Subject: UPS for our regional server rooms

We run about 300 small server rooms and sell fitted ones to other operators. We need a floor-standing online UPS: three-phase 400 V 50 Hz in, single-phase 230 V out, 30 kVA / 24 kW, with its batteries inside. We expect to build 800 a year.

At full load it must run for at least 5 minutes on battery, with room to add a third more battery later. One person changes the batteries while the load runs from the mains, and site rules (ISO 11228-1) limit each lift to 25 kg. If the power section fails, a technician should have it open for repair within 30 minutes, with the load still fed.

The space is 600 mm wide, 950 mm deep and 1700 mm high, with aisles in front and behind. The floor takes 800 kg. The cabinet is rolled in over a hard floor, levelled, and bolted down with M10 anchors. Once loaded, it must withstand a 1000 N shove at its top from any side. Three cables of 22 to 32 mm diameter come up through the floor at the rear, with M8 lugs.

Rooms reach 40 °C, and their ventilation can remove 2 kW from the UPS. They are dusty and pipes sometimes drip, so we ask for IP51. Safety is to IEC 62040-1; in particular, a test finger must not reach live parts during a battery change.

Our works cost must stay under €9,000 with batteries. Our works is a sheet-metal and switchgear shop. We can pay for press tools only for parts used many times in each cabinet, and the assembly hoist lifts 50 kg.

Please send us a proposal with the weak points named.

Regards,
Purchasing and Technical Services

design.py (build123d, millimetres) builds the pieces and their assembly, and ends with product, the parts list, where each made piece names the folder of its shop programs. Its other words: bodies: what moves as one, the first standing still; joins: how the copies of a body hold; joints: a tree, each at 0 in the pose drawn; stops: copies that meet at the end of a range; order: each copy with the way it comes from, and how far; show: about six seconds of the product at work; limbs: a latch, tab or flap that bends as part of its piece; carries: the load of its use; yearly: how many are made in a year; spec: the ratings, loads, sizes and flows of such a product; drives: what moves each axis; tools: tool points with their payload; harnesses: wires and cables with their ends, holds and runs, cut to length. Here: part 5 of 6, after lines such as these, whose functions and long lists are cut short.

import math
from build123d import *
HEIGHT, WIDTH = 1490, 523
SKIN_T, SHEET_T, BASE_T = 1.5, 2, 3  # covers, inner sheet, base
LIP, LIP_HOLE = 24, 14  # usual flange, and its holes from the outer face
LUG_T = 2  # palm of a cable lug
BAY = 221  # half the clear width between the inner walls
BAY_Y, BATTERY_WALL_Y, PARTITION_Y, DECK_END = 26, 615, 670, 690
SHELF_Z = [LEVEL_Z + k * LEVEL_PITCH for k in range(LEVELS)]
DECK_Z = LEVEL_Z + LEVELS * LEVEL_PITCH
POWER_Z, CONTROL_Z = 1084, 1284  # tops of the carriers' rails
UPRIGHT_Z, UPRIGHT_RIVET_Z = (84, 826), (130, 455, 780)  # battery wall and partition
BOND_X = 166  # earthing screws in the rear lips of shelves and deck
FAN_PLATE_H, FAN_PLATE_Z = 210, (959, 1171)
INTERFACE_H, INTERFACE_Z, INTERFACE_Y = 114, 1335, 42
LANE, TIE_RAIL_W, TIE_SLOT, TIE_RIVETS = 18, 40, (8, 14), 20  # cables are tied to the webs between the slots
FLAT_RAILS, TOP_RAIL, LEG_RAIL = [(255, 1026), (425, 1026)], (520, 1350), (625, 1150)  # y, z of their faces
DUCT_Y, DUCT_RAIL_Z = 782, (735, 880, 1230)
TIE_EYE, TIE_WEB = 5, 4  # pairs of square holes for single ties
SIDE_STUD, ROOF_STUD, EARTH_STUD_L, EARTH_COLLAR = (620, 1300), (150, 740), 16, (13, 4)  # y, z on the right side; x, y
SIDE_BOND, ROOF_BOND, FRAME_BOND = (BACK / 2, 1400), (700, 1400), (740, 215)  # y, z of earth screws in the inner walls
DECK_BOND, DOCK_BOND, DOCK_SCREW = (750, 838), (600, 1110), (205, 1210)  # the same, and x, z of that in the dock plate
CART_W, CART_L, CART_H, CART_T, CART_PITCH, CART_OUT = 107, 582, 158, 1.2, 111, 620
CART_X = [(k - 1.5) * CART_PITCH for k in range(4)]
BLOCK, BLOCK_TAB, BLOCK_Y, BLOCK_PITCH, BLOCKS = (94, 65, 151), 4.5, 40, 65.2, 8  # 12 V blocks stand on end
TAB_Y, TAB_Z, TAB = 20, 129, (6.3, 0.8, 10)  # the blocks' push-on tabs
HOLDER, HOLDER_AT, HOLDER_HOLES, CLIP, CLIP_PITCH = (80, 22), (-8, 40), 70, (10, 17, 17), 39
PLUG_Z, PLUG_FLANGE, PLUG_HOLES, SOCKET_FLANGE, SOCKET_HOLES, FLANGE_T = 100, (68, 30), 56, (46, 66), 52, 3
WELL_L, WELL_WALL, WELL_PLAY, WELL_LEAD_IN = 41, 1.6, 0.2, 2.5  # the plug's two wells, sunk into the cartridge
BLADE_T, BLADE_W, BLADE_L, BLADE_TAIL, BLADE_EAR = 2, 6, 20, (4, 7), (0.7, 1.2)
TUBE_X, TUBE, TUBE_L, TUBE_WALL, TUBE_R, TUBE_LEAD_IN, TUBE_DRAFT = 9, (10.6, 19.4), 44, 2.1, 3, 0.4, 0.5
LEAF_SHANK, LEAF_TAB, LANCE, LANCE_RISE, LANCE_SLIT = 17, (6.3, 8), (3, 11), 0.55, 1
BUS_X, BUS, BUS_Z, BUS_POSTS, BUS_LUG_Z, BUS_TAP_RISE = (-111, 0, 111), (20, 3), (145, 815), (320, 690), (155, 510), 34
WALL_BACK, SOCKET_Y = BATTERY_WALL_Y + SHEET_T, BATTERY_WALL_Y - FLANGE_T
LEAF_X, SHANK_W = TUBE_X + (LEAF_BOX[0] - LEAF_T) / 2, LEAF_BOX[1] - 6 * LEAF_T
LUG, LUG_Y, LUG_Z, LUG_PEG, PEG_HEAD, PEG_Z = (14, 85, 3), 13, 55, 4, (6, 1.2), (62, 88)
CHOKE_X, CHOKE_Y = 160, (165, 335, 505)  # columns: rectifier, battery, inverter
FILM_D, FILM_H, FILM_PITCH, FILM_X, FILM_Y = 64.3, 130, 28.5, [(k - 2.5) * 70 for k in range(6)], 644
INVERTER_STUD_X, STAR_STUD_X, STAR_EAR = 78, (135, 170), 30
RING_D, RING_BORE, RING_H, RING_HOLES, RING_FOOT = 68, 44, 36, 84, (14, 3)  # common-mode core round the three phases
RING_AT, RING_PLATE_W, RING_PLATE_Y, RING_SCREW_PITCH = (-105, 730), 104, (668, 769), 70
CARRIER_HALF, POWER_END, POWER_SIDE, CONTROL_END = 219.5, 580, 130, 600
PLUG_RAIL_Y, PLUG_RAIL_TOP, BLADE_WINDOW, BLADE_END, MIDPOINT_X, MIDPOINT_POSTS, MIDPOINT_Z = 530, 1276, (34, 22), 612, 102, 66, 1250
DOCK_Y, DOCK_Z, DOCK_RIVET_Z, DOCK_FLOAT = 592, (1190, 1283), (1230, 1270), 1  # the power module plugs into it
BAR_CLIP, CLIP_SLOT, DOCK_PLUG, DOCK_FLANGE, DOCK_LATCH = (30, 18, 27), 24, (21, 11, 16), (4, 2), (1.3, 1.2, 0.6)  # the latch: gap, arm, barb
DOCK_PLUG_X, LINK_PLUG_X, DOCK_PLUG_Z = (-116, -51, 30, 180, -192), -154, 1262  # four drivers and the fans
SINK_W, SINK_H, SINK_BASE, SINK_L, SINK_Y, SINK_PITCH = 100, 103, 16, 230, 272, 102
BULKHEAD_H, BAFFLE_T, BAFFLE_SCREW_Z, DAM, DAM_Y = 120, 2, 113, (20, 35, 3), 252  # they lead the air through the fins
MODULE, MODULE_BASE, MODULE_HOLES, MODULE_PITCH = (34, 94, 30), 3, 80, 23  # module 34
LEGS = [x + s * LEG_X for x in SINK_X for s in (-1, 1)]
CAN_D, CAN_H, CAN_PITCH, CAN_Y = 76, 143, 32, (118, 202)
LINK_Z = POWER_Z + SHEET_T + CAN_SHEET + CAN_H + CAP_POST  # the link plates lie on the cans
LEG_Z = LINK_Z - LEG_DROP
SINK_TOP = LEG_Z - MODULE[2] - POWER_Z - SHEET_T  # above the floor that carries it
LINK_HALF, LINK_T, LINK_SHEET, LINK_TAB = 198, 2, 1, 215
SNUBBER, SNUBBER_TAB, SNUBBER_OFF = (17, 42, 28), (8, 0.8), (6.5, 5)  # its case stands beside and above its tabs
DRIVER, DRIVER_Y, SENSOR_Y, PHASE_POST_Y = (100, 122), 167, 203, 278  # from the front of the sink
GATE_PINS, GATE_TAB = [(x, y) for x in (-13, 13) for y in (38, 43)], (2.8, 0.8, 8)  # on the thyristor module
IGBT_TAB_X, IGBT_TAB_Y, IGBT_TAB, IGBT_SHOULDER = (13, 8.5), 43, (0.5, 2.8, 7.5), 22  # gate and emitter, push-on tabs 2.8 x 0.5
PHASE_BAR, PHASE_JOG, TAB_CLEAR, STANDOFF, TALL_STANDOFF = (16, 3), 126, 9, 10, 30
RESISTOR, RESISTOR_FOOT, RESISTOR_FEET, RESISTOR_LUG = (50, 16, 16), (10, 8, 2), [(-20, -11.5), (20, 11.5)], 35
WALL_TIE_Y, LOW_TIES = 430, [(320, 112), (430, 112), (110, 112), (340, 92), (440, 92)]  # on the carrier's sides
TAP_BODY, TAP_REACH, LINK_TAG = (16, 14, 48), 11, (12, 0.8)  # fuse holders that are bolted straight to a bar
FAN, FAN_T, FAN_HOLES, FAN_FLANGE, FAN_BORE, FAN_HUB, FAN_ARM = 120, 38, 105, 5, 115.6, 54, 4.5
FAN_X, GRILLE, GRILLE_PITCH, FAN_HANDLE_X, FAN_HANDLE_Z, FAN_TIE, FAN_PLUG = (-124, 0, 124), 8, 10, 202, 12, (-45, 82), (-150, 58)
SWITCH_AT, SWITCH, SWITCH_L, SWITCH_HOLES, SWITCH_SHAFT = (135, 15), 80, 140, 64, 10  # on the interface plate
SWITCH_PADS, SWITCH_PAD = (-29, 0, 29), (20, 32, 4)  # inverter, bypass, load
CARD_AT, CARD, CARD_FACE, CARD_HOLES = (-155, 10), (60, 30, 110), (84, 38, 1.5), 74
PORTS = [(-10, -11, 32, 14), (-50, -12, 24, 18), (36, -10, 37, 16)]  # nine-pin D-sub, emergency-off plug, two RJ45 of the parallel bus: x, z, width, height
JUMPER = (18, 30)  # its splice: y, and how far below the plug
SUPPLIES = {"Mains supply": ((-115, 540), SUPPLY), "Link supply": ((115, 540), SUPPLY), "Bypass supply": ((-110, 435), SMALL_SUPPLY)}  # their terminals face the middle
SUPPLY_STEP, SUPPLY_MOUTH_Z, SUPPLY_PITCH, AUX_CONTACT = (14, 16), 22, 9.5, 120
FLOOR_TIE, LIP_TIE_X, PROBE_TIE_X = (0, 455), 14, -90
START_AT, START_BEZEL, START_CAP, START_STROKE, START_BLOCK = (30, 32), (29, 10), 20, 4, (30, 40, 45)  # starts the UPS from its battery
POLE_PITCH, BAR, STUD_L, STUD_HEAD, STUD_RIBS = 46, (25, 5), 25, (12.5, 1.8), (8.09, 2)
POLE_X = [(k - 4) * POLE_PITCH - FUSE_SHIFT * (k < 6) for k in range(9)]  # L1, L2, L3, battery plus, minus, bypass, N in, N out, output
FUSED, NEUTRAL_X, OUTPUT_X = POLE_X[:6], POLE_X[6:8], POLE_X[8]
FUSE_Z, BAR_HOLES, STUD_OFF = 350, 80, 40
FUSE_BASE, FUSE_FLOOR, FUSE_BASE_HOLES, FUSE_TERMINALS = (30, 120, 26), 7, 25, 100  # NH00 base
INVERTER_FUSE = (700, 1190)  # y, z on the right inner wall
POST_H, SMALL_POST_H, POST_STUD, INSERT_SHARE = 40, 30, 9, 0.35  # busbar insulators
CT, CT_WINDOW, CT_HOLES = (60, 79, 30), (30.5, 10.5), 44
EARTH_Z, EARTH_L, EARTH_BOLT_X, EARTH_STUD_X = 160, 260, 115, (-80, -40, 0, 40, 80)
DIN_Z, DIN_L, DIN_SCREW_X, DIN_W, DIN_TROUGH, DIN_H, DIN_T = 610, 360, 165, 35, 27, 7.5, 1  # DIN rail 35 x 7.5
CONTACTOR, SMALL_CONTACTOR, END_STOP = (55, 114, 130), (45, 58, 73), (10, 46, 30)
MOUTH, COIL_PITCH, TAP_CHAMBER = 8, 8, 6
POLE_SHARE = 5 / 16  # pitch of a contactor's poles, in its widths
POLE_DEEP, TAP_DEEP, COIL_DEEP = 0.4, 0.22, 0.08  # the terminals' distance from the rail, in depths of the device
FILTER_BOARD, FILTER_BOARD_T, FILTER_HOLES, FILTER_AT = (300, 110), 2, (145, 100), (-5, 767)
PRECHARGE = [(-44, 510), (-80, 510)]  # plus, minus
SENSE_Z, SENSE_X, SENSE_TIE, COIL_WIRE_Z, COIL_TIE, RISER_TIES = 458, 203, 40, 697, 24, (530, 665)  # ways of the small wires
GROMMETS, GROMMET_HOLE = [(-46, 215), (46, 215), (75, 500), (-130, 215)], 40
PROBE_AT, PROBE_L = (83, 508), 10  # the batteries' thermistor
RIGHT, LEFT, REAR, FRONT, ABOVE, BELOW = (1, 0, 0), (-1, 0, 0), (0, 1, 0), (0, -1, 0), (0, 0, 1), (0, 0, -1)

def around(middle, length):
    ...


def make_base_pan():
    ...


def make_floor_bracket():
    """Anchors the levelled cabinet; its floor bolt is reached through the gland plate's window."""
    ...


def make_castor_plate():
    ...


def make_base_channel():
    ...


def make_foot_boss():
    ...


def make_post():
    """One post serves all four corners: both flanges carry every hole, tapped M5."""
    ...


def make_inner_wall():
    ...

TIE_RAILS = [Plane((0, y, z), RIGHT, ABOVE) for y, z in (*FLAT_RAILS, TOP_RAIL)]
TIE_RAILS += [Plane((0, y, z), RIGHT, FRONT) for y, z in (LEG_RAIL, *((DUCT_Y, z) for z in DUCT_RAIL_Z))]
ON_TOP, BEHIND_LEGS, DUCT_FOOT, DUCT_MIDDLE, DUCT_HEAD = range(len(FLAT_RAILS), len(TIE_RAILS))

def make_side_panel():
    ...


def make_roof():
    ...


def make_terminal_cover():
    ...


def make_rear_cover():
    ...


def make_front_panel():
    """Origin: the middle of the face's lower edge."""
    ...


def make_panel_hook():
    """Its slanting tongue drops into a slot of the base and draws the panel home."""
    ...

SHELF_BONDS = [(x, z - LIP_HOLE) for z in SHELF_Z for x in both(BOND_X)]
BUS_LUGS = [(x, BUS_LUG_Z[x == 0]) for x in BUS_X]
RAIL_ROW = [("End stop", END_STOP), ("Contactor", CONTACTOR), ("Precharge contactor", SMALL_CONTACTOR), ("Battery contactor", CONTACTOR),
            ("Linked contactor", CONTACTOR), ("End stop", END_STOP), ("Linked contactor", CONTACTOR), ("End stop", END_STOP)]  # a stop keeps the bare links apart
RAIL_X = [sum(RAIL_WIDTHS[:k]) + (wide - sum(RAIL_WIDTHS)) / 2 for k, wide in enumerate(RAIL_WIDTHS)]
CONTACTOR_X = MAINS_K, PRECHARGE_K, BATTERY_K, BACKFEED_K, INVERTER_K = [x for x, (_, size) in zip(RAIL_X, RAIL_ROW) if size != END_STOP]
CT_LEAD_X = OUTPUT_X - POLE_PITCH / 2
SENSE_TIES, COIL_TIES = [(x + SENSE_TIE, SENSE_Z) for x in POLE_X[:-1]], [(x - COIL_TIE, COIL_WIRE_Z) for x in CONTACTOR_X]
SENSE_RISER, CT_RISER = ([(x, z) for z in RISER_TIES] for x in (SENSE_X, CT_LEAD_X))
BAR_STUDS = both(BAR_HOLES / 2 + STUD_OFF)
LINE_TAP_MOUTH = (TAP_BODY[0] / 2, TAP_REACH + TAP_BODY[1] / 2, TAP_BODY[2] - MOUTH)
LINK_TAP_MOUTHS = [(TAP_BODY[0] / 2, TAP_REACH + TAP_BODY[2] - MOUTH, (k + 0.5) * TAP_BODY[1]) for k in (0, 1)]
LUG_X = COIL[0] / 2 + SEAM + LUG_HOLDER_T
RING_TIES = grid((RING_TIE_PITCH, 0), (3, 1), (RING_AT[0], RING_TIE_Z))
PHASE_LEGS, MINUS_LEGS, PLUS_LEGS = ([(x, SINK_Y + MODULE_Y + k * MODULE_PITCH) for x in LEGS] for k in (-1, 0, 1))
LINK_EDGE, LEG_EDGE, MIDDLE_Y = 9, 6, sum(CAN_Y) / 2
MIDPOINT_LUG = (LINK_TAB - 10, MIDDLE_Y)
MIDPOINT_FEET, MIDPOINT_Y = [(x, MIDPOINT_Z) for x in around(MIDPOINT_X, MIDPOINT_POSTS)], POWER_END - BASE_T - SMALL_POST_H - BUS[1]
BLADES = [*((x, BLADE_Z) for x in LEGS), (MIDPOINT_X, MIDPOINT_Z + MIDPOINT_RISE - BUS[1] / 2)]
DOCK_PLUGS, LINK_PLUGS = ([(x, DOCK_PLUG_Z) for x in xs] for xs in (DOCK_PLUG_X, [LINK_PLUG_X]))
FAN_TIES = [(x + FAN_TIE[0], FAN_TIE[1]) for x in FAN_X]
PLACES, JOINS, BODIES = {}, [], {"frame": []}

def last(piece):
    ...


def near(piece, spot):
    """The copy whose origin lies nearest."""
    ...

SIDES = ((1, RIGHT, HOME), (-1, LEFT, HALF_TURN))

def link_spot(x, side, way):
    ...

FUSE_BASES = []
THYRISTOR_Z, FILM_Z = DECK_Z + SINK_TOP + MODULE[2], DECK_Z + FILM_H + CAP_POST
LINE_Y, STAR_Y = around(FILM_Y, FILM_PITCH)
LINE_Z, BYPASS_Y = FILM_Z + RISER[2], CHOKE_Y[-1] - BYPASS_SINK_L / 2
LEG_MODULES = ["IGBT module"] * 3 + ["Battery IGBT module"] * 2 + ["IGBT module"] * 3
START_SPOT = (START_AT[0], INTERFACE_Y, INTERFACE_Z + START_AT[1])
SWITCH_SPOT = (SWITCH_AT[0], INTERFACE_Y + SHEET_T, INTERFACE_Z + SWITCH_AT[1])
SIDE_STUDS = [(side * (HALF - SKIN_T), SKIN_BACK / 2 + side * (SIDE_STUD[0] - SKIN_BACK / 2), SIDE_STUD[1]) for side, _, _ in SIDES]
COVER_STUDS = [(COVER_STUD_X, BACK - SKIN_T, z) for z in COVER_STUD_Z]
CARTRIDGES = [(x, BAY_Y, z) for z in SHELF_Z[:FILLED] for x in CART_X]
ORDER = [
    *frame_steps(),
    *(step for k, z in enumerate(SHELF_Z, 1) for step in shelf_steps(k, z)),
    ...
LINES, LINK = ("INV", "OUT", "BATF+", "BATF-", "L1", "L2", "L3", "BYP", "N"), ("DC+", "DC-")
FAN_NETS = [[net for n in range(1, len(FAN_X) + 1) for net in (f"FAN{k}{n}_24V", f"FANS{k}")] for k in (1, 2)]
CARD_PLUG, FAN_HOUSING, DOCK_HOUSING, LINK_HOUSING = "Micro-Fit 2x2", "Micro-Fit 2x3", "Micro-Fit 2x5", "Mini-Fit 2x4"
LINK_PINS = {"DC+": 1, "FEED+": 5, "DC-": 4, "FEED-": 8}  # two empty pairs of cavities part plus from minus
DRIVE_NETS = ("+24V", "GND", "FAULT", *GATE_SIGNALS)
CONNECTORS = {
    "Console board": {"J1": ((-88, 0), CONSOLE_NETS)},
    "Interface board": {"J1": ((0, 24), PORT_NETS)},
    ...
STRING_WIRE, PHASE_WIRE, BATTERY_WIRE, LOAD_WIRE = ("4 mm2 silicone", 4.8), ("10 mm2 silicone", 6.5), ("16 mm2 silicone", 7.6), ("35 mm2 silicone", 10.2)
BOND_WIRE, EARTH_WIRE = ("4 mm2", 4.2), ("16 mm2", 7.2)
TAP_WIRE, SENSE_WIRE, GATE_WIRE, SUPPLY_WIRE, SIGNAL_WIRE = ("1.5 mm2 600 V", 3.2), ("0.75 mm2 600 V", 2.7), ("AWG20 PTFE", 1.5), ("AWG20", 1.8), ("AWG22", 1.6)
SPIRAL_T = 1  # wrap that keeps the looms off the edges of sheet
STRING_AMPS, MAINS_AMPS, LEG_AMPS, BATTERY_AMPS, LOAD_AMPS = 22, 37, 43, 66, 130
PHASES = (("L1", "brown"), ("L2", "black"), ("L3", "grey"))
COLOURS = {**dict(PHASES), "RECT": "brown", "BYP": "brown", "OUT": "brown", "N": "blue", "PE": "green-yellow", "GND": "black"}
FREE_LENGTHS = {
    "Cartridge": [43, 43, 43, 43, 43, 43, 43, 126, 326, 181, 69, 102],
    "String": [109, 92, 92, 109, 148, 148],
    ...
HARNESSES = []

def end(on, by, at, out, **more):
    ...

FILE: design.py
def terminals(on, by, at, out, count, pitch, row):
    return end(on, by, at, out, pins={str(k + 1): list(Vector(at) + Vector(row) * (k - (count - 1) / 2) * pitch) for k in range(count)})


def ring(piece, size, at, out, axis):
    return end(near(piece, at), f"ring M{size}", at, out, row=list(axis))


def plug(piece, ref, copy=1, **more):
    return {"board": f"{piece}-{copy}", "ref": ref, **more}


def docked(piece, k=1):
    """The back of a plug on the power module, or of its socket in the dock."""
    place = PLACES[piece][k - 1]
    return end(f"{piece}-{k}", LINK_HOUSING if "Link" in piece else DOCK_HOUSING, (place * Pos(Z=-DOCK_PLUG[2])).position, -Plane(place).z_dir, drawn=f"{piece}-{k}", row=list(RIGHT),
               fitted_in_place=True, keyed="by its place in the panel")


def pins(terminal):
    """Its pins in use, each with its net if a board names it."""
    if "board" not in terminal:
        return [(pin + 1, None) for pin in range({CARD_PLUG: 4, FAN_HOUSING: 6, DOCK_HOUSING: 10}.get(terminal["by"], len(terminal.get("pins", [1]))))]
    return [(pin, net) for pin, net in enumerate(CONNECTORS[terminal["board"].split("-")[0]][terminal["ref"]][1], 1) if net]


def ahead(terminal, reach):
    if "board" not in terminal:
        return Vector(terminal["at"]) + Vector(terminal["out"]) * reach
    piece, copy = terminal["board"].split("-")
    return (PLACES[piece][int(copy) - 1] * Pos(*CONNECTORS[piece][terminal["ref"]][0], reach)).position


def radius(wire, count=1):
    """How far the middle of a bundle lies from what it is tied to."""
    return round((0.6 * wire[1] * math.sqrt(count) + SPIRAL_T if count > 1 else wire[1] / 2) + 0.3, 1)


def tie(piece, at, along):
    return {"tie": near(piece, at), "at": list(at), "along": list(along)}


def breakout(at, along):
    return {"at": list(at), "along": list(along)}


def lane(rail, k, wire, count=1):
    """A tie on a rail, k lanes from its middle."""
    return tie("Tie rail", TIE_RAILS[rail].from_local_coords((k * LANE, 0, radius(wire, count))), TIE_RAILS[rail].y_dir)

def harness(name, after, runs, wires, cover=None):
    """runs: terminals, holds and points in turn; wires: (net, terminal, pin, terminal, pin, wire, colour, amps); cover: of the first run."""
    ends, holds, vias = {}, {}, []
    lengths = iter(FREE_LENGTHS.get(name) or FREE_LENGTHS.get(name.split()[0], ()))

    def label(stop):
        known, letter = (holds, "t") if "along" in stop and stop.get("by") != "splice" else (ends, "x")
        key = next((key for key, other in known.items() if other == stop), f"{letter}{len(known) + 1}")
        known[key] = stop
        return key

    for run in runs:
        via = []
        for stop in run[:-1]:
            via += [label(stop), next(lengths, 0)] if isinstance(stop, dict) else [[round(v, 1) for v in stop]]
        vias.append({"via": [*via, label(run[-1])], "dressed": True, **({"cover": cover} if cover and not vias else {})})
    HARNESSES.append({"name": name, "after": after, "ends": ends, "holds": holds, "runs": vias,
                      "wires": [[net, f"{label(a)}.{i}", f"{label(b)}.{j}", f"{wire[0]} {colour}", amps] for net, a, i, b, j, wire, colour, amps in wires]})


def leads(name, after, *singles):
    """Single wires, each (net, wire, colour, amps, terminal, points and holds, terminal)."""
    harness(name, after, [single[4:] for single in singles], [(net, run[0], 1, run[-1], 1, wire, colour, amps) for net, wire, colour, amps, *run in singles])


def loom(name, after, wire, amps, *runs, nets=None):
    """A tree of wires from one plug: the other terminals take its pins in turn. nets: those of a plug that is on no board."""
    root = runs[0][0]
    others = [stop for run in runs for stop in run if isinstance(stop, dict) and "along" not in stop and stop is not root]
    far = [(other, *pin) for other in others for pin in pins(other)]
    wires = [(net if there in (net, None) else f"{net}>{there}", root, i, other, j, wire, COLOURS.get(net, "red" if "+" in net or "24V" in net else "black" if "-" in net else "white"), amps)
             for (i, net), (other, j, there) in zip(enumerate(nets, 1) if nets else pins(root), far)]
    harness(name, after, runs, wires, "twisted" if len(wires) <= 4 else "spiral" if runs[1:] else "braid")


def wire_cartridge(k, origin):
    """Eight blocks in series; the plus lead passes the fuse to the left blade."""
    def at(*spot):
        return tuple(Vector(origin) + spot)

    def tab(n, side):
        return end(f"Battery block-{(k - 1) * BLOCKS + n + 1}", "spade 6.3", at(x, BLOCK_Y + n * BLOCK_PITCH + side * TAB_Y, CART_T + TAB_Z), BELOW)

    def clip(side):
        return end(f"Cartridge fuse-{k}", "ferrule", at(HOLDER_AT[0] + side * CLIP_PITCH / 2, y, HOLDER_AT[1] + CLIP[1] / 2), ABOVE)

    def blade(u):
        spot = at(u, tail, PLUG_Z - BLADE_T / 2)
        return end(near("Plug blade", spot), "solder", spot, BELOW, after=near("Plug blade", spot))  # on the bench, before the plug goes in

    def tape(n):
        return {"by": "tape", "on": tab(n, 0)["on"], "at": list(at(x - 1.8, BLOCK_Y + n * BLOCK_PITCH, low)), "along": list(REAR)}

    x, y, low = CART_T - CART_W / 2 + BLOCK[0] + BLOCK_TAB, CART_L - CART_T - CLIP[0], 72
    tail = CART_L - CART_T - WELL_L - FLANGE_T - BLADE_TAIL[1] + 2.5
    final, minus = tab(BLOCKS - 1, 1), blade(TUBE_X)
    leads(f"Cartridge {k}", f"Battery block-{k * BLOCKS}",
          *((f"C{k} link {n}", STRING_WIRE, "black", STRING_AMPS, tab(n - 1, 1), at(x, BLOCK_Y + (n - 0.5) * BLOCK_PITCH, TAB_Z - 28), tab(n, -1)) for n in range(1, BLOCKS)),
          (f"C{k} fuse", STRING_WIRE, "red", STRING_AMPS, tab(0, -1), at(x, BLOCK_Y - TAB_Y, low), tape(1), tape(6), at(x, y, low), at(HOLDER_AT[0] + CLIP_PITCH / 2, y, low), clip(1)),
          (f"C{k}+", STRING_WIRE, "red", STRING_AMPS, clip(-1), blade(-TUBE_X)),
          (f"C{k}-", STRING_WIRE, "black", STRING_AMPS, final, at(x, tail - 10, low + 18), at(x, tail + 5, low + 10), at(x - 16, tail + 14, low + 4), at(TUBE_X + 4, tail + 4, low + 6), minus))


def fuse_terminal(k, way, out):
    base, place = FUSE_BASES[k]
    return end(base, "ring M8", (place * Pos(0, way[2] * FUSE_TERMINALS / 2, FUSE_BASE[2])).position, out, row=[round(v) for v in Plane(place).z_dir])


def pole(k, way, out=None, stacked=0):
    if k < len(FUSED):
        return fuse_terminal(k, way, way)
    return ring("Terminal stud", 8, (POLE_X[k], PARTITION_Y + POST_H + BAR[1] + stacked * LUG_T, FUSE_Z + way[2] * BAR_STUDS[1]), out or way, REAR)


def welded(piece, at, out):
    """Welded on the bench, while the piece lies open."""
    return end(near(piece, at), "weld", at, out, after=near(piece, at))


def tap_clamp(piece, k, spot, out):
    place = PLACES[piece][k]
    return end(f"{piece}-{k + 1}", "ferrule", (place * Pos(spot)).position, (place * Pos(out)).position - place.position)


def wire_sockets():
    """The four cartridges of a level lie in series between the outer bars, and their middle goes to the middle bar.
    The leads' loops let a socket be drawn forward and unplugged."""
    y, face = SOCKET_Y + LEAF_SHANK + LEAF_TAB[1] - 3, WALL_BACK + SMALL_POST_H + BUS[1]
    for k, z in enumerate((z + PLUG_Z for z in SHELF_Z), 1):
        def leaf(n, side, way):
            spot = (CART_X[n] + side * LEAF_X, y, z + way[2] * LEAF_TAB[0] / 2)
            return end(near("Socket leaf", spot), "flag", spot, way, mm2=6)  # the yellow size, for 4 to 6 mm2

        def to_bar(net, colour, n, side, x):
            start = leaf(n, side, ABOVE)
            joint = welded("Battery bar", (x + math.copysign(BUS[0] / 2, start["at"][0] - x), face, z + BUS_TAP_RISE), (start["at"][0] - x, 0, 2 * BUS_TAP_RISE))
            return net, STRING_WIRE, colour, STRING_AMPS, start, ahead(start, 52), ahead(joint, 28), joint

        leads(f"String {k}", last("Battery bar"),
              to_bar("BAT+", "red", 0, -1, BUS_X[0]), to_bar("N", "blue", 1, 1, BUS_X[1]), to_bar("N", "blue", 2, -1, BUS_X[1]), to_bar("BAT-", "black", 3, 1, BUS_X[2]),
              *((f"S{k} link {n}", STRING_WIRE, "black", STRING_AMPS, a, ahead(a, 40), ahead(b, 40), b) for n in (0, 2) for a, b in [(leaf(n, 1, BELOW), leaf(n + 1, -1, BELOW))]))
    plus, middle, minus = (welded("Battery bar", (x + way[0] * BUS[0] / 2, face, z), way) for (x, z), way in zip(BUS_LUGS, (RIGHT, RIGHT, LEFT)))
    holes = [[(x, y, z) for y in (WALL_BACK + 24, PARTITION_Y + 35)] for x, z in GROMMETS]
    leads("Battery leads", "@partition",
          ("BAT+", BATTERY_WIRE, "red", BATTERY_AMPS, plus, ahead(plus, 56), *holes[0], pole(3, BELOW)),
          ("BAT-", BATTERY_WIRE, "black", BATTERY_AMPS, minus, ahead(minus, 56), *holes[1], pole(4, BELOW)),
          ("N", BATTERY_WIRE, "blue", BATTERY_AMPS, middle, *holes[2], pole(6, ABOVE)))


def rail_terminal(x, k, way, deep):
    piece, size = RAIL_ROW[RAIL_X.index(x)]
    spot = (x + k * size[0] * POLE_SHARE, PARTITION_Y + DIN_H + deep * size[2], DIN_Z + way[2] * (size[1] / 2 - MOUTH))
    return near(piece, spot), "ferrule", spot, way


def mouth(x, k, way, deep=POLE_DEEP):
    return end(*rail_terminal(x, k, way, deep))


def link_stud(x, side, way, out=None):
    return ring("Linked contactor", 8, link_spot(x, side, way), out or way, REAR)


def choke_lead(choke, lug, k, wire):
    """From a choke's front (-1) or rear lug up to lane k, and along it over the rails behind."""
    side, z = 1 if choke[0] < 0 else -1, FLAT_RAILS[0][1] + wire[1] / 2
    x, y = choke[0] + side * (LUG_X + LUG[2]), choke[1] + lug * LUG_Y
    start = welded("Choke lug", (x, y, DECK_Z + LUG_Z + LUG[1]), ABOVE)
    return start, (x + side * wire[1] / 2, y + 5, z + 16), (k * LANE, y + 40, z + 16), *(lane(n, k, wire) for n, (rail, _) in enumerate(FLAT_RAILS) if rail > y)


def to_clip(n, k, wire):
    """Up lane k of the rail behind the power module, to clip n of the dock."""
    (x, z), hold = BLADES[n], lane(BEHIND_LEGS, k, wire)
    return hold, end(f"Bar clip-{n + 1}", "ring M8", (x, DOCK_Y + BAR_CLIP[2], z), (k * LANE - x, 0, LEG_RAIL[1] + TIE_RAIL_W / 2 - z), row=list(REAR))


def leg_lead(n, wire):
    k = round(LEGS[n] / LANE + math.copysign(0.1, LEGS[n]))
    return (k * LANE, LEG_RAIL[0] - wire[1] / 2, FLAT_RAILS[0][1] + 15), *to_clip(n % len(LEGS), k, wire)


def in_duct(k, z, wire, count=1):
    return k * LANE, DUCT_Y - radius(wire, count), z


def down_duct(k, z, wire, foot, count=1):
    """Down lane k of the rear duct, from height z to a terminal."""
    return in_duct(k, z, wire, count), lane(DUCT_MIDDLE, k, wire, count), in_duct(k, UPRIGHT_Z[1], wire, count), ahead(foot, 45), foot


def film_post(x, out, lift=0):
    return ring("Inverter bar" if x > 0 else "Terminal riser", 6, (x, LINE_Y, LINE_Z + BUS[1] * (x > 0) + lift), out, ABOVE)


def wire_converters():
    leg_lanes, filter_lanes, leg_lugs, high = (10, 8, 4), (9, 7, 3), (-1, -1, 1), FLAT_RAILS[0][1] + 4
    for name, side, amps in (("Rectifier", -1, MAINS_AMPS), ("Inverter", 1, LEG_AMPS)):
        singles = []
        for n, (y, (phase, colour)) in enumerate(zip(CHOKE_Y, PHASES)):
            choke, post = (side * CHOKE_X, y), film_post(-side * FILM_X[n], FRONT)
            singles += [(f"{name} leg {n + 1}", PHASE_WIRE, colour, amps, *choke_lead(choke, leg_lugs[n], side * leg_lanes[n], PHASE_WIRE), *leg_lead(n if side < 0 else -1 - n, PHASE_WIRE)),
                        (f"{phase} switched" if side < 0 else "INV", PHASE_WIRE, colour, amps, *choke_lead(choke, -leg_lugs[n], side * filter_lanes[n], PHASE_WIRE), ahead(post, 35), post)]
        leads(name, "@power module", *singles)
    singles = []
    for n, (phase, colour) in enumerate(PHASES):
        post, outlet = film_post(FILM_X[n], (1 if n == 0 else -1, 1, 0), LUG_T), mouth(MAINS_K, n - 1, ABOVE)
        (x, z), y = RING_TIES[n], RING_PLATE_Y[1] - SHEET_T - radius(PHASE_WIRE)
        threaded = [(RING_AT[0] + (n - 1) * RING_BORE / 5, RING_AT[1] + RING_BORE / 5, DECK_Z + up) for up in (1.25 * RING_H, -LIP)]
        singles += [(phase, PHASE_WIRE, colour, MAINS_AMPS, pole(n, ABOVE), mouth(MAINS_K, n - 1, BELOW)),
                    (f"{phase} switched", PHASE_WIRE, colour, MAINS_AMPS, post, ahead(post, 40) + (0, 0, 4), (x, y, LINE_Z + 6),
                     tie("Ring plate", (x, y, DECK_Z + z), ABOVE), *threaded, ahead(outlet, 45), outlet)]
    leads("Mains", "@power module", *singles)
    singles = []
    for n, (sign, colour, side, y) in enumerate((("+", "red", -1, CHOKE_Y[1]), ("-", "black", 1, CHOKE_Y[0]))):
        singles += [(f"BATF{sign}", BATTERY_WIRE, colour, BATTERY_AMPS, pole(3 + n, ABOVE), mouth(BATTERY_K, side, BELOW)),
                    (f"BAT{sign} switched", BATTERY_WIRE, colour, BATTERY_AMPS, *choke_lead((0, y), side, side, BATTERY_WIRE), (side * LANE, DECK_END, high),
                     *down_duct(side, DUCT_RAIL_Z[1] + TIE_RAIL_W, BATTERY_WIRE, mouth(BATTERY_K, side, ABOVE))),
                    (f"Battery leg {n + 1}", BATTERY_WIRE, colour, BATTERY_AMPS, *choke_lead((0, y), -side, 2 * side, BATTERY_WIRE), *leg_lead(3 + n, BATTERY_WIRE))]
    leads("Battery converter", "@power module", *singles)


def wall_tie(side, wire, count=1, at=(WALL_TIE_Y, POWER_SIDE - TIE_WEB / 2)):
    """On the power carrier's side."""
    return tie("Power carrier", (side * (CARRIER_HALF - SHEET_T - radius(wire, count)), at[0], POWER_Z + at[1]), REAR)


def wire_load():
    """Inverter and static bypass meet on the inverter contactor, and reach the output through the hand switch."""
    r = LOAD_WIRE[1] / 2

    def cable(net, colour, *run):
        return net, LOAD_WIRE, colour, LOAD_AMPS, *run

    def duct(k, z):
        return in_duct(k, z, LOAD_WIRE)

    def tied(k, *rails):
        return [lane(rail, k, LOAD_WIRE) for rail in rails]

    def clear(lug, reach=50):
        return ahead(lug, reach) + Vector(lug["row"]) * r

    def from_switch(pad, k):
        start = ring("Bypass switch", 8, Vector(SWITCH_SPOT) + (SWITCH_PADS[pad], SWITCH_L + SWITCH_PAD[1] - SWITCH_PAD[0] / 2, 0), REAR, ABOVE)
        return start, clear(start, 90), *tied(k, ON_TOP), duct(k, TOP_RAIL[1] + r), *tied(k, DUCT_HEAD, DUCT_MIDDLE)

    def onto(k, foot, z=UPRIGHT_Z[1]):
        return duct(k, z), clear(foot), foot

    midpoint, star = (ring("Terminal stud", 8, (x, STAR_Y + STAR_EAR, FILM_Z + BUS[1]), REAR, ABOVE) for x in STAR_STUD_X)
    inverter = ring("Terminal stud", 8, (INVERTER_STUD_X, LINE_Y, LINE_Z + BUS[1]), REAR, ABOVE)
    anode = ring("Thyristor link", 6, (0, CHOKE_Y[-1] + MODULE_PITCH, THYRISTOR_Z + BUS[1]), REAR, ABOVE)
    common = ring("Thyristor module", 6, (0, CHOKE_Y[-1] - MODULE_PITCH, THYRISTOR_Z), RIGHT, ABOVE)
    service, feed, over = link_stud(BACKFEED_K, 1, BELOW), link_stud(INVERTER_K, 1, BELOW, RIGHT), LINE_Z + BUS[1] + r
    unfused, fused = fuse_terminal(len(FUSED), BELOW, BELOW), fuse_terminal(len(FUSED), ABOVE, REAR)
    leads("Load", "@controls",
          cable("BYP", "brown", pole(5, ABOVE), link_stud(BACKFEED_K, -1, BELOW)),
          cable("BYP switched", "brown", anode, (0, ahead(anode, 60).Y, over), duct(2, over), *tied(2, DUCT_MIDDLE), *onto(2, link_stud(BACKFEED_K, -1, ABOVE))),
          cable("UPS", "black", common, clear(common, 60), (3 * LANE, LINE_Y - BUS[0], over + 10), (3 * LANE, DECK_END, over + 10), duct(5, over + 10), *tied(5, DUCT_MIDDLE), *onto(5, link_stud(INVERTER_K, -1, ABOVE))),
          cable("INV legs", "black", inverter, clear(inverter, 55), (inverter["at"][0] + 35, unfused["at"][1] + 8, over + 32), clear(unfused, 95), unfused),
          cable("INV", "black", fused, clear(fused, 55), duct(8, INVERTER_FUSE[1] - 40), *tied(8, DUCT_MIDDLE), duct(8, UPRIGHT_Z[1]), clear(feed, 60) + (0, 0, 100), clear(feed, 60), feed),
          cable("UPS", "black", *from_switch(0, 7), *onto(7, link_stud(INVERTER_K, 1, ABOVE))),
          cable("BYP", "brown", *from_switch(1, 9), *tied(9, DUCT_FOOT), duct(9, clear(service, 60).Z), clear(service, 60), service),
          cable("OUT", "brown", *from_switch(2, 11), *tied(11, DUCT_FOOT), *onto(11, pole(8, ABOVE), DIN_Z - 50)),
          cable("N", "blue", star, duct(10, FILM_Z + 9), *tied(10, DUCT_MIDDLE, DUCT_FOOT), *onto(10, pole(7, ABOVE), DIN_Z - 80)))
    leads("Midpoint lead", "@power module",
          cable("N", "blue", midpoint, clear(midpoint, 65), (6 * LANE, STAR_Y + 90, POWER_Z - 10), (6 * LANE, LEG_RAIL[0] - r, POWER_Z - 10), *to_clip(len(LEGS), 6, LOAD_WIRE)))
    blade, hold = ring("Midpoint blade", 6, (MIDPOINT_FEET[1][0], MIDPOINT_Y, MIDPOINT_Z), RIGHT, FRONT), wall_tie(1, LOAD_WIRE)
    leads("Module midpoint", "Air dam-1",
          cable("N", "blue", blade, (hold["at"][0], MIDPOINT_Y - r, MIDPOINT_Z), (hold["at"][0], WALL_TIE_Y + 35, hold["at"][2]), hold, (LINK_TAB - 3, SINK_Y, LINK_Z + LINK_T + r),
                ring("Terminal stud", 8, (*MIDPOINT_LUG, LINK_Z + LINK_T), REAR, ABOVE)))


def wire_earth():
    bar = ring("Terminal stud", 8, (EARTH_STUD_X[-1], PARTITION_Y + BAR[1], EARTH_Z), (1, 0, 1), REAR)
    singles = [("PE", EARTH_WIRE, "green-yellow", 0, bar, ring("Inner wall", 5, (BAY, *FRAME_BOND), FRONT, LEFT)),
               ("PE", BOND_WIRE, "green-yellow", 0, ring("Inner wall", 5, (BAY, *ROOF_BOND), FRONT, LEFT), (BAY - 40, ROOF_BOND[0] - 80, ROOF_BOND[1] + 30),
                ring("Earth stud", 5, (*ROOF_STUD, HEIGHT - SKIN_T - EARTH_COLLAR[1]), FRONT, BELOW))]
    for (side, way, _), stud in zip(SIDES, SIDE_STUDS):
        singles.append(("PE", BOND_WIRE, "green-yellow", 0, ring("Inner wall", 5, (side * (BAY + SHEET_T), *SIDE_BOND), (0, side, -1), way),
                        (side * (BAY + 20), (SIDE_BOND[0] + stud[1]) / 2, SIDE_STUD[1] - 100), ring("Earth stud", 5, Vector(stud) - Vector(way) * EARTH_COLLAR[1], BELOW, (-side, 0, 0))))
    for screw, stud in zip((ROOF_BOND, FRAME_BOND), COVER_STUDS):
        singles.append(("PE", BOND_WIRE, "green-yellow", 0, ring("Inner wall", 5, (-BAY, *screw), FRONT, RIGHT), (30 - BAY, screw[0] - 45, screw[1]), (stud[0] + 45, screw[0] - 30, stud[2] + 20),
                        ring("Earth stud", 5, Vector(stud) - (0, EARTH_COLLAR[1], 0), (1, 0, 1), FRONT)))
    leads("Earth bonds", near("Screw M5x10", (BAY, *FRAME_BOND)), *singles)
    (u, v), (x, z) = SHELF_BONDS[2], GROMMETS[-1]
    wall = {**ring("Battery wall", 5, (u, WALL_BACK, v), (x - u, 0, z - v), REAR), "after": near("Earthing screw", (u, WALL_BACK, v))}
    bar = ring("Terminal stud", 8, (EARTH_STUD_X[0], PARTITION_Y + BAR[1], EARTH_Z), ABOVE, REAR)
    leads("Bay bonds", last("Earthing screw"),  # the shelves, and the cartridges on them, are earthed through the battery wall
          *(("PE", EARTH_WIRE, "green-yellow", 0, *run) for run in (
              (wall, (x, WALL_BACK + 24, z), (x, PARTITION_Y + 25, z), (x + 25, PARTITION_Y + 42, z), ahead(bar, 48) + (0, 22, 0), bar),
              (ring("Choke deck", 5, (BOND_X, DECK_END, DECK_Z - LIP_HOLE), RIGHT, REAR), ring("Inner wall", 5, (BAY, *DECK_BOND), FRONT, LEFT)),
              (ring("Dock plate", 5, (DOCK_SCREW[0], DOCK_Y + SHEET_T, DOCK_SCREW[1]), BELOW, REAR), ring("Inner wall", 5, (BAY, *DOCK_BOND), ABOVE, LEFT)))))


def resistor_lug(piece, k, side, out, inset=2):
    return end(f"{piece}-{k + 1}", "solder", (PLACES[piece][k] * Pos(side * (RESISTOR_LUG - inset), 0, (RESISTOR[2] + 1) / 2)).position, out)


def wire_precharge():
    """The filter board's diodes charge each half of the link over a resistor and a battery leg, from the mains or the battery: 7 A at first, 0.8 kJ in each.
    These thin wires are fused at both ends, since the battery feeds back into them once its contactor is closed."""
    root, hold, singles = plug("Filter board", "J6", keyed="by its coding pins"), lane(DUCT_FOOT, -4, TAP_WIRE, 2), []
    fork, lows = breakout((PRECHARGE_K, DUCT_Y - 30, PRECHARGE[0][1]), (0, -1, -1)), [resistor_lug("Precharge resistor", n, -1, REAR) for n in (1, 0)]
    across = [(x, ahead(root, 45).Y, FILTER_AT[1]) for x in (ahead(root, 0).X - 30, hold["at"][0])]
    loom("Precharge feed", "@power module", TAP_WIRE, 2, [root, ahead(root, 45), *across, (*hold["at"][:2], FILTER_AT[1]), hold, in_duct(-4, DIN_Z - 70, TAP_WIRE, 2), fork],
         *([fork, ahead(low, 35), low] for low in lows))
    for n, (sign, colour, side) in enumerate((("+", "red", 1), ("-", "black", -1))):
        high, tap = {**resistor_lug("Precharge resistor", n, 1, REAR), "after": last("Precharge resistor")}, tap_clamp("Precharge tap", n, (0, 0, TAP_BODY[2] - MOUTH), ABOVE)
        inlet, outlet = (mouth(PRECHARGE_K, side, way) for way in (BELOW, ABOVE))
        arch = ahead(tap, 26 + 10 * n)
        singles += [(f"PRE{sign} resistor", TAP_WIRE, colour, 2, high, inlet), (f"PRE{sign} switched", TAP_WIRE, colour, 2, outlet, (*outlet["at"][:2], arch.Z), arch, tap)]
    leads("Precharge", "@partition", *singles)


def wire_cold_start():
    """The button bridges both poles of the precharge contactor. Held for two seconds, it charges the link from the battery until the link's supply starts."""
    button = terminals("Start contacts-1", "ferrule", Vector(START_SPOT) + (0, SHEET_T + START_BLOCK[2], 0), REAR, 4, SUPPLY_PITCH, ABOVE)
    poles = terminals(*rail_terminal(PRECHARGE_K, 0, ABOVE, TAP_DEEP), 2, 2 * SMALL_CONTACTOR[0] * POLE_SHARE, LEFT)
    plus, minus = (resistor_lug("Precharge resistor", n, 1, (2 * n - 1, 2, 0), 7) for n in (0, 1))
    *holds, foot = (lane(rail, -5, SENSE_WIRE, 4) for rail in (DUCT_HEAD, DUCT_MIDDLE, DUCT_FOOT))
    upper, lower = breakout(in_duct(-5, COIL_WIRE_Z, SENSE_WIRE, 4), BELOW), breakout((PRECHARGE_K, DUCT_Y - 50, DIN_Z - 65), FRONT)
    harness("Cold start", "@controls",
            [[button, ahead(button, 60), lane(ON_TOP, 0, SENSE_WIRE, 4), (0, DECK_END, TOP_RAIL[1] + LANE), in_duct(-5, TOP_RAIL[1], SENSE_WIRE, 4), *holds, foot, upper],
             [upper, (PRECHARGE_K, DUCT_Y - 40, ahead(poles, 40).Z), ahead(poles, 40), poles], [upper, *((-3 * LANE, DUCT_Y - 14, z) for z in around(DIN_Z, -100)), lower], [lower, plus], [lower, minus]],
            [(net, button, k, far, pin, SENSE_WIRE, colour, 2) for k, (net, far, pin, colour) in enumerate(
                (("PRE+ resistor", plus, 1, "red"), ("PRE+ switched", poles, 1, "red"), ("PRE- switched", poles, 2, "black"), ("PRE- resistor", minus, 1, "black")), 1)])


def lip_tie(side, count):
    """Up the back of the control carrier, to the supplies."""
    x, y = side * LIP_TIE_X, CONTROL_END + radius(SENSE_WIRE, count)
    return (x, y, CONTROL_Z - 12), tie("Control carrier", (x, y, CONTROL_Z + LIP_HOLE), ABOVE), (x, y, CONTROL_Z + LIP + 16)


def wire_link():
    """The link is measured through one pair of fuses, and feeds its control supply through another."""
    def wires(root, far):
        return [(net, root, pin, *other, SENSE_WIRE, "red" if "+" in net else "black", 0.5) for (net, pin), other in zip(LINK_PINS.items(), far)]

    taps = [tap_clamp("Link tap", k, spot, RIGHT) for k in (1, 0) for spot in LINK_TAP_MOUTHS]
    (front, rear), own, socket = (wall_tie(-1, SENSE_WIRE, 4, spot) for spot in LOW_TIES[:2]), docked("Link plug"), docked("Link socket")
    x, z = front["at"][0], front["at"][2]
    fork = breakout((x + 3, SINK_Y, LEG_Z), (0, 2, -1))
    harness("Link taps", "Air dam-1",
            [[own, ahead(own, 45), (x + 5, SINK_Y + SENSOR_Y + 10, LINK_Z + 14), (x, SINK_Y + SENSOR_Y - 10, z), rear, front, fork],
             *([fork, (x + 3, CAN_Y[1], LEG_Z), (x + 1, MIDDLE_Y, LEG_Z + 4), ahead(tap, 28) + (-9, 0, -6), tap] for tap in taps[:2]), *([fork, tap] for tap in taps[2:])],
            wires(own, [(tap, 1) for tap in taps]))
    sense, inlet, (under, lip, above) = plug("Filter board", "J4", keyed="by its coding pins"), supply_terminals("Link supply", 2, 2, 2), lip_tie(1, 2)
    fork = breakout((-5 * LANE, DECK_END + 10, DOCK_PLUG_Z), (1, 1, 0))
    harness("Link feed", "@controls",
            [[socket, ahead(socket, 50), fork], [fork, in_duct(-3, DOCK_PLUG_Z + 8, SENSE_WIRE, 2), lane(DUCT_HEAD, -3, SENSE_WIRE, 2), *down_duct(-3, 0, SENSE_WIRE, sense, 2)[1:]],
             [fork, (LIP_TIE_X, DECK_END + 10, MIDPOINT_Z), under, lip, above, ahead(inlet, 30), inlet]],
            wires(socket, [(sense, 1), (inlet, 1), (sense, 3), (inlet, 2)]))


def wire_gates():
    """A twisted pair to each gate, and for the upper switch a lead that senses its collector."""
    (gate, emitter), z = IGBT_TAB_X, LEG_Z - MODULE[2] + IGBT_SHOULDER + IGBT_TAB[2]
    for n, (piece, (x, y)) in enumerate(zip(LEG_MODULES, PLUS_LEGS)):
        upper, lower = (plug("Driver board", f"J{2 * (n % 2) + k}", n // 2 + 1, keyed="by its length") for k in (2, 3))
        left, right = (terminals(near(piece, (x, y, z)), "spade 2.8", (x + side * (gate + emitter) / 2, y - MODULE_PITCH + IGBT_TAB_Y, z), ABOVE, 2, gate - emitter, (-side, 0, 0)) for side in (-1, 1))
        collector = ring("Snubber", 5, (x, y, LINK_Z + 2 * LINK_T + LINK_SHEET + SNUBBER_TAB[1]), REAR, ABOVE)
        loom(f"Upper gate {n + 1}", "Air dam-1", GATE_WIRE, 0.1, [upper, ahead(upper, 48), ahead(left, 30), left], [upper, ahead(upper, 42), collector])
        loom(f"Lower gate {n + 1}", "Air dam-1", GATE_WIRE, 0.1, [lower, ahead(lower, 48), ahead(right, 30), right])


def partition_tie(spot, along, wire, count):
    return tie("Partition", (spot[0], PARTITION_Y + radius(wire, count), spot[1]), along)


def wire_filter_board():
    """What it senses, each live wire from a fuse on its bar; the thyristors that it fires; and the two supplies that it feeds."""
    row, riser = [partition_tie(spot, RIGHT, TAP_WIRE, k + 1) for k, spot in enumerate(SENSE_TIES)], [partition_tie(spot, ABOVE, TAP_WIRE, len(LINES)) for spot in SENSE_RISER]
    lines, neutral = plug("Filter board", "J1"), pole(6, ABOVE, (1, 0, 1), 1)
    *fused, output, inverter = (tap_clamp("Line tap", k, LINE_TAP_MOUTH, RIGHT) for k in range(len(PLACES["Line tap"])))

    def tap(k, *way):
        return [row[k], Vector(row[k]["at"]) - (22, 0, 0), *way]

    bend = (SENSE_X, riser[0]["at"][1], SENSE_Z)
    loom("Line sense", "@partition", TAP_WIRE, 1, [lines, ahead(lines, 50), ahead(lines, 50) + (50, 0, -20), Vector(riser[1]["at"]) + (0, 0, 35), *riser[::-1], bend, *row[::-1]],
         tap(6, ahead(inverter, 20), inverter), [riser[0], Vector(riser[0]["at"]) + (0, 4, -25), *(ahead(output, up) - (10, 0, 0) for up in (45, 20)), output],
         *(tap(k, ahead(fused[k], 45), fused[k]) for k in (3, 4, 0, 1, 2, 5)), tap(6, ahead(neutral, 28), neutral))
    (x, near_pin), (_, far_pin) = GATE_PINS[:2]
    tabs = [terminals("Thyristor module-1", "spade 2.8", (u, CHOKE_Y[-1] + (near_pin + far_pin) / 2, DECK_Z + SINK_TOP + STANDOFF + GATE_TAB[2]), ABOVE, 2, far_pin - near_pin, REAR) for u in (x, -x)]
    fork = breakout((-LANE, CHOKE_Y[-1] + 95, LINE_Z + 14), REAR)
    loom("Thyristor gates", "@choke deck", SENSE_WIRE, 0.5,
         [*down_duct(-2, FILM_Z, SENSE_WIRE, plug("Filter board", "J3"), 4)[::-1], (-2 * LANE, DECK_END + 20, LINE_Z + 14), (-LANE, STAR_Y, LINE_Z + 14), fork], *([fork, ahead(tab, 30), tab] for tab in tabs))
    (under, lip, above), mains, bypass = lip_tie(-1, 6), supply_terminals("Mains supply", 2, 3), supply_terminals("Bypass supply", 1, 3)
    loom("Supply feed", "@controls", SENSE_WIRE, 1,
         [*down_duct(0, POWER_Z, SENSE_WIRE, plug("Filter board", "J2"), 6)[:0:-1], lane(DUCT_HEAD, 0, SENSE_WIRE, 6), in_duct(0, under[2], SENSE_WIRE, 6), under, lip],
         [lip, above, ahead(mains, 35), mains], [lip, Vector(above) + (0, 0, 8), ahead(bypass, 55) + (0, 30, 22), ahead(bypass, 40), bypass])


def supply_terminals(piece, place, count, step=1):
    (x, _), (size, _, _) = SUPPLIES[piece]
    spot = PLACES[piece][0] * Pos(size[0] / 2 - SUPPLY_STEP[0], 0, SUPPLY_MOUTH_Z)
    return terminals(f"{piece}-1", "ferrule", spot.position + (0, place * SUPPLY_PITCH, 0), LEFT if x > 0 else RIGHT, count, step * SUPPLY_PITCH, REAR)

def wire_controls():
    """All at 24 V or less, from the control board; what goes aft keeps to the left or near the middle, away from the load cables."""
    bench, floor = "Network card-1", CONTROL_Z + SHEET_T

    def start(ref, high=40, **more):
        return plug("Control board", ref, **more), ahead(plug("Control board", ref), high)

    def aft(ref, k, count, **more):
        root, above = start(ref, TOP_RAIL[1] + radius(SIGNAL_WIRE, count) - floor - STANDOFF, **more)
        return root, above, (k * LANE, above.Y + 40, above.Z), lane(ON_TOP, k, SIGNAL_WIRE, count)

    def down(k, count, *rails):
        return in_duct(k, TOP_RAIL[1], SIGNAL_WIRE, count), *(lane(rail, k, SIGNAL_WIRE, count) for rail in rails)

    def round_dock(k, low):
        return (k * LANE, PARTITION_Y, TOP_RAIL[1]), (low * LANE, PARTITION_Y - 10, DOCK_Z[0] + 8), (low * LANE, LEG_RAIL[0] - 4, DOCK_Z[0])

    def into(terminal, reach):
        return ahead(terminal, reach), terminal

    def fans(name, z):
        """Their leads are tied to the plate on the bench, and end in a plug. Gives the socket for it."""
        spots, at = [(x, BAY_Y + FAN_T / 2, z + FAN / 2) for x in FAN_X], Vector(*FAN_PLUG, z + FAN_TIE[1])
        ties = [tie("Fan plate", (x, BAY_Y + SHEET_T + radius(SIGNAL_WIRE, 6 - 2 * k), z + up), RIGHT) for k, (x, up) in enumerate(FAN_TIES)]
        own, socket = ({"by": FAN_HOUSING, "at": list(at), "out": list(way), "row": list(REAR), "mates": other, "body": "power module" if z > POWER_Z else "frame"}
                       for way, other in ((LEFT, f"{name}s.x2"), (RIGHT, f"{name} leads.x1")))
        loom(f"{name} leads", near("Fan frame", spots[-1]), SIGNAL_WIRE, 0.3, [own, (-11 * LANE, at.Y, at.Z), (-11 * LANE, *ties[0]["at"][1:]), *ties],
             *([hold, terminals(near("Fan frame", spot), "lead", spot, (-1, 0, 1), 2, 2, REAR)] for hold, spot in zip(ties, spots)), nets=FAN_NETS[FAN_PLATE_Z.index(z)])
        return socket

    def to_dock(ref, k, count, socket):
        x, y = socket["at"][0], ahead(socket, 32).Y
        return [*aft(ref, k, count, keyed="by its length"), (k * LANE, y - 20, TOP_RAIL[1] + 4), ((x + k * LANE) / 2, y, CONTROL_Z + LIP), *into(socket, 32)]

    supply_tie = tie("Control carrier", (*FLOOR_TIE, floor + radius(SIGNAL_WIRE, 6)), REAR)
    loom("Control supply", bench, SUPPLY_WIRE, 4, [*start("J1"), start("J1")[1] + (0, 30, 0), Vector(supply_tie["at"]) - (0, 25, 0), supply_tie],
         *([supply_tie, *into(supply_terminals(piece, -2.5, 2), 35)] for piece in ("Mains supply", "Link supply")))
    loom("Bypass supply", bench, SUPPLY_WIRE, 1.2, [*start("J16", 32), start("J16", 32)[1] + (30, 25, 0), start("J16", 20)[1] + (100, 28, 0), *into(supply_terminals("Bypass supply", -1.5, 2), 35)])
    for k, along in enumerate((-7, -2, 2, 4), 1):
        root, own = plug("Driver board", "J1", k), docked("Dock plug", k)
        loom(f"Gate drive {k}", "@controls", SIGNAL_WIRE, 0.3, to_dock(f"J1{k}", along, len(DRIVE_NETS), docked("Dock socket", k)))
        loom(f"Driver lead {k}", "Air dam-1", SIGNAL_WIRE, 0.3, [root, ahead(root, 52), *into(own, 20)])
    loom("Measuring", "@controls", SIGNAL_WIRE, 0.1, [*aft("J2", -9, 14), *down(-9, 14, DUCT_HEAD), *down_duct(-9, 0, SIGNAL_WIRE, plug("Filter board", "J5"), 14)[1:]])

    row, riser = [partition_tie(spot, RIGHT, SIGNAL_WIRE, 14 - 2 * k) for k, spot in enumerate(COIL_TIES)], [partition_tie(spot, ABOVE, SIGNAL_WIRE, 4) for spot in CT_RISER]
    transformer = terminals("Current transformer-1", "lead", (CT_LEAD_X, PARTITION_Y + 6, FUSE_Z + CT[2] / 2), ABOVE, 2, 2, RIGHT)
    probe = terminals("Thermistor-1", "lead", (PROBE_AT[0], WALL_BACK + PROBE_L, PROBE_AT[1]), REAR, 2, 2, RIGHT)
    loom("Coils", "@controls", SIGNAL_WIRE, 0.3,
         [*aft("J3", -10, 14), *down(-10, 14, DUCT_HEAD, DUCT_MIDDLE, DUCT_FOOT), in_duct(-10, COIL_WIRE_Z, SIGNAL_WIRE, 14), (-10 * LANE, *row[0]["at"][1:]), *row,
          (*riser[1]["at"][:2], COIL_WIRE_Z), riser[1], *((CT_LEAD_X, PARTITION_Y + DIN_H + 5, z) for z in around(DIN_Z, -45)), riser[0]],
         *([hold, (x, hold["at"][1] + 4, COIL_WIRE_Z), terminals(*rail_terminal(x, 0, ABOVE, COIL_DEEP), 2, COIL_PITCH, RIGHT)] for hold, x in zip(row, CONTACTOR_X)),
         [riser[0], (CT_LEAD_X, PARTITION_Y + 18, SENSE_Z), *into(transformer, 50)], [riser[0], Vector(riser[0]["at"]) + (0, 4, -20), *into(probe, 46)])

    y, probe = LEG_RAIL[0] - radius(SIGNAL_WIRE, 2), terminals("Thermistor-2", "lead", (PLACES["Thermistor"][1] * Pos(0, 0, PROBE_L)).position, ABOVE, 2, 2, RIGHT)
    lip = tie("Control carrier", (PROBE_TIE_X, CONTROL_END + radius(SIGNAL_WIRE, 2), CONTROL_Z + LIP_HOLE), BELOW)
    loom("Bypass heat", "@controls", SIGNAL_WIRE, 0.1,
         [*aft("J15", -5, 2, keyed="by its length"), (*lip["at"][:2], TOP_RAIL[1]), lip, Vector(lip["at"]) + (0, 4, -20), *round_dock(-5, -3)[1:],
          lane(BEHIND_LEGS, -3, SIGNAL_WIRE, 2), (-3 * LANE, y, POWER_Z - LIP), *into(probe, 30)])

    x, y, z = -11 * LANE, LEG_RAIL[0] - radius(SIGNAL_WIRE, 6), FLAT_RAILS[0][1] + radius(SIGNAL_WIRE, 6)
    socket = fans("Choke fan", FAN_PLATE_Z[0])
    loom("Choke fans", "@controls", SIGNAL_WIRE, 0.3,
         [*aft("J4", -11, 6, keyed="by its length"), *round_dock(-11, -11), lane(BEHIND_LEGS, -11, SIGNAL_WIRE, 6), (x, y, z), *(lane(n, -11, SIGNAL_WIRE, 6) for n in (1, 0)),
          (x, CAN_Y[0], z), ahead(socket, 90) + (0, 24, 12), *into(socket, 90)])  # its loop lets the plate come forward
    loom("Fan feed", "@controls", SIGNAL_WIRE, 0.3, to_dock("J5", -8, 6, docked("Dock socket", len(DOCK_PLUGS))))
    socket, own = fans("Power fan", FAN_PLATE_Z[1]), docked("Dock plug", len(DOCK_PLUGS))
    front, middle, rear = (wall_tie(-1, SIGNAL_WIRE, 6, spot) for spot in LOW_TIES[2:])
    x, z = front["at"][0], POWER_Z + SHEET_T + BULKHEAD_H + 5
    loom("Power fans", "@power fans", SIGNAL_WIRE, 0.3,
         [own, ahead(own, 25), (x, SINK_Y + SINK_L, z + 4), rear, middle, (x, SINK_Y, z), (x, CAN_Y[1], front["at"][2]), front, (x, 74, front["at"][2]),
          (x + 20, 74, LINK_Z + 4), ahead(socket, 40) + (0, 18, -10), *into(socket, 40)], nets=FAN_NETS[1])

    card = end(bench, CARD_PLUG, (CARD_AT[0], INTERFACE_Y + CARD[2], INTERFACE_Z + CARD_AT[1]), REAR, row=list(RIGHT))
    contact = terminals("Bypass switch-1", "ferrule", Vector(SWITCH_SPOT) + (-SWITCH / 2, AUX_CONTACT, 0), LEFT, 2, COIL_PITCH, ABOVE)
    loom("Card", bench, SIGNAL_WIRE, 0.2, [*start("J6", 49), *into(card, 30)])
    loom("Ports", bench, SIGNAL_WIRE, 0.1, [*start("J8", 60), *into(plug("Interface board", "J1"), 40)])
    loom("Hand switch", bench, SIGNAL_WIRE, 0.1, [*start("J9", 54), *into(contact, 30)])
    loop = {"board": "Interface board-1", "ref": "J3", "out": list(FRONT)}
    splice = {"by": "splice", "at": [PORTS[1][0], JUMPER[0], INTERFACE_Z + PORTS[1][1] - JUMPER[1]], "along": list(BELOW)}
    harness("Jumper", "@controls", [[loop, splice]],  # closes the emergency-off loop until the installer wires it
            [(f"{net}>LOOP", loop, pin, splice, 1, SUPPLY_WIRE, "white", 0.1) for net, pin in (("LOOP_OUT", 1), ("LOOP_IN", 4))])
    loom("Console", "@head", SIGNAL_WIRE, 0.2, [*start("J7", 90), *into(plug("Console board", "J1"), -60)])


for number, place in enumerate(CARTRIDGES, 1):
    wire_cartridge(number, place)
wire_sockets()
wire_converters()
wire_load()
wire_earth()
wire_precharge()
wire_cold_start()
wire_link()
wire_gates()
wire_filter_board()
wire_controls()


def copies(piece, shape):
    return [place * shape for place in PLACES[piece]]


if __name__ == "__main__":
    assembly = Compound(children=[
        *copies("Base pan", make_base_pan()),  # Base pan
        *copies("Castor plate", make_castor_plate()),  # Castor plate
        *copies("Base channel", make_base_channel()),  # Base channel
        *copies("Foot boss", make_foot_boss()),  # Foot boss
        *copies("Floor bracket", make_floor_bracket()),  # Floor bracket
        *copies("Post", make_post()),  # Post
        *copies("Inner wall", make_inner_wall()),  # Inner wall
        *copies("Side panel", make_side_panel()),  # Side panel
        *copies("Rear cover", make_rear_cover()),  # Rear cover
        *copies("Terminal cover", make_terminal_cover()),  # Terminal cover
        *copies("Roof", make_roof()),  # Roof
        *copies("Front panel", make_front_panel()),  # Front panel
        *copies("Panel hook", make_panel_hook()),  # Panel hook
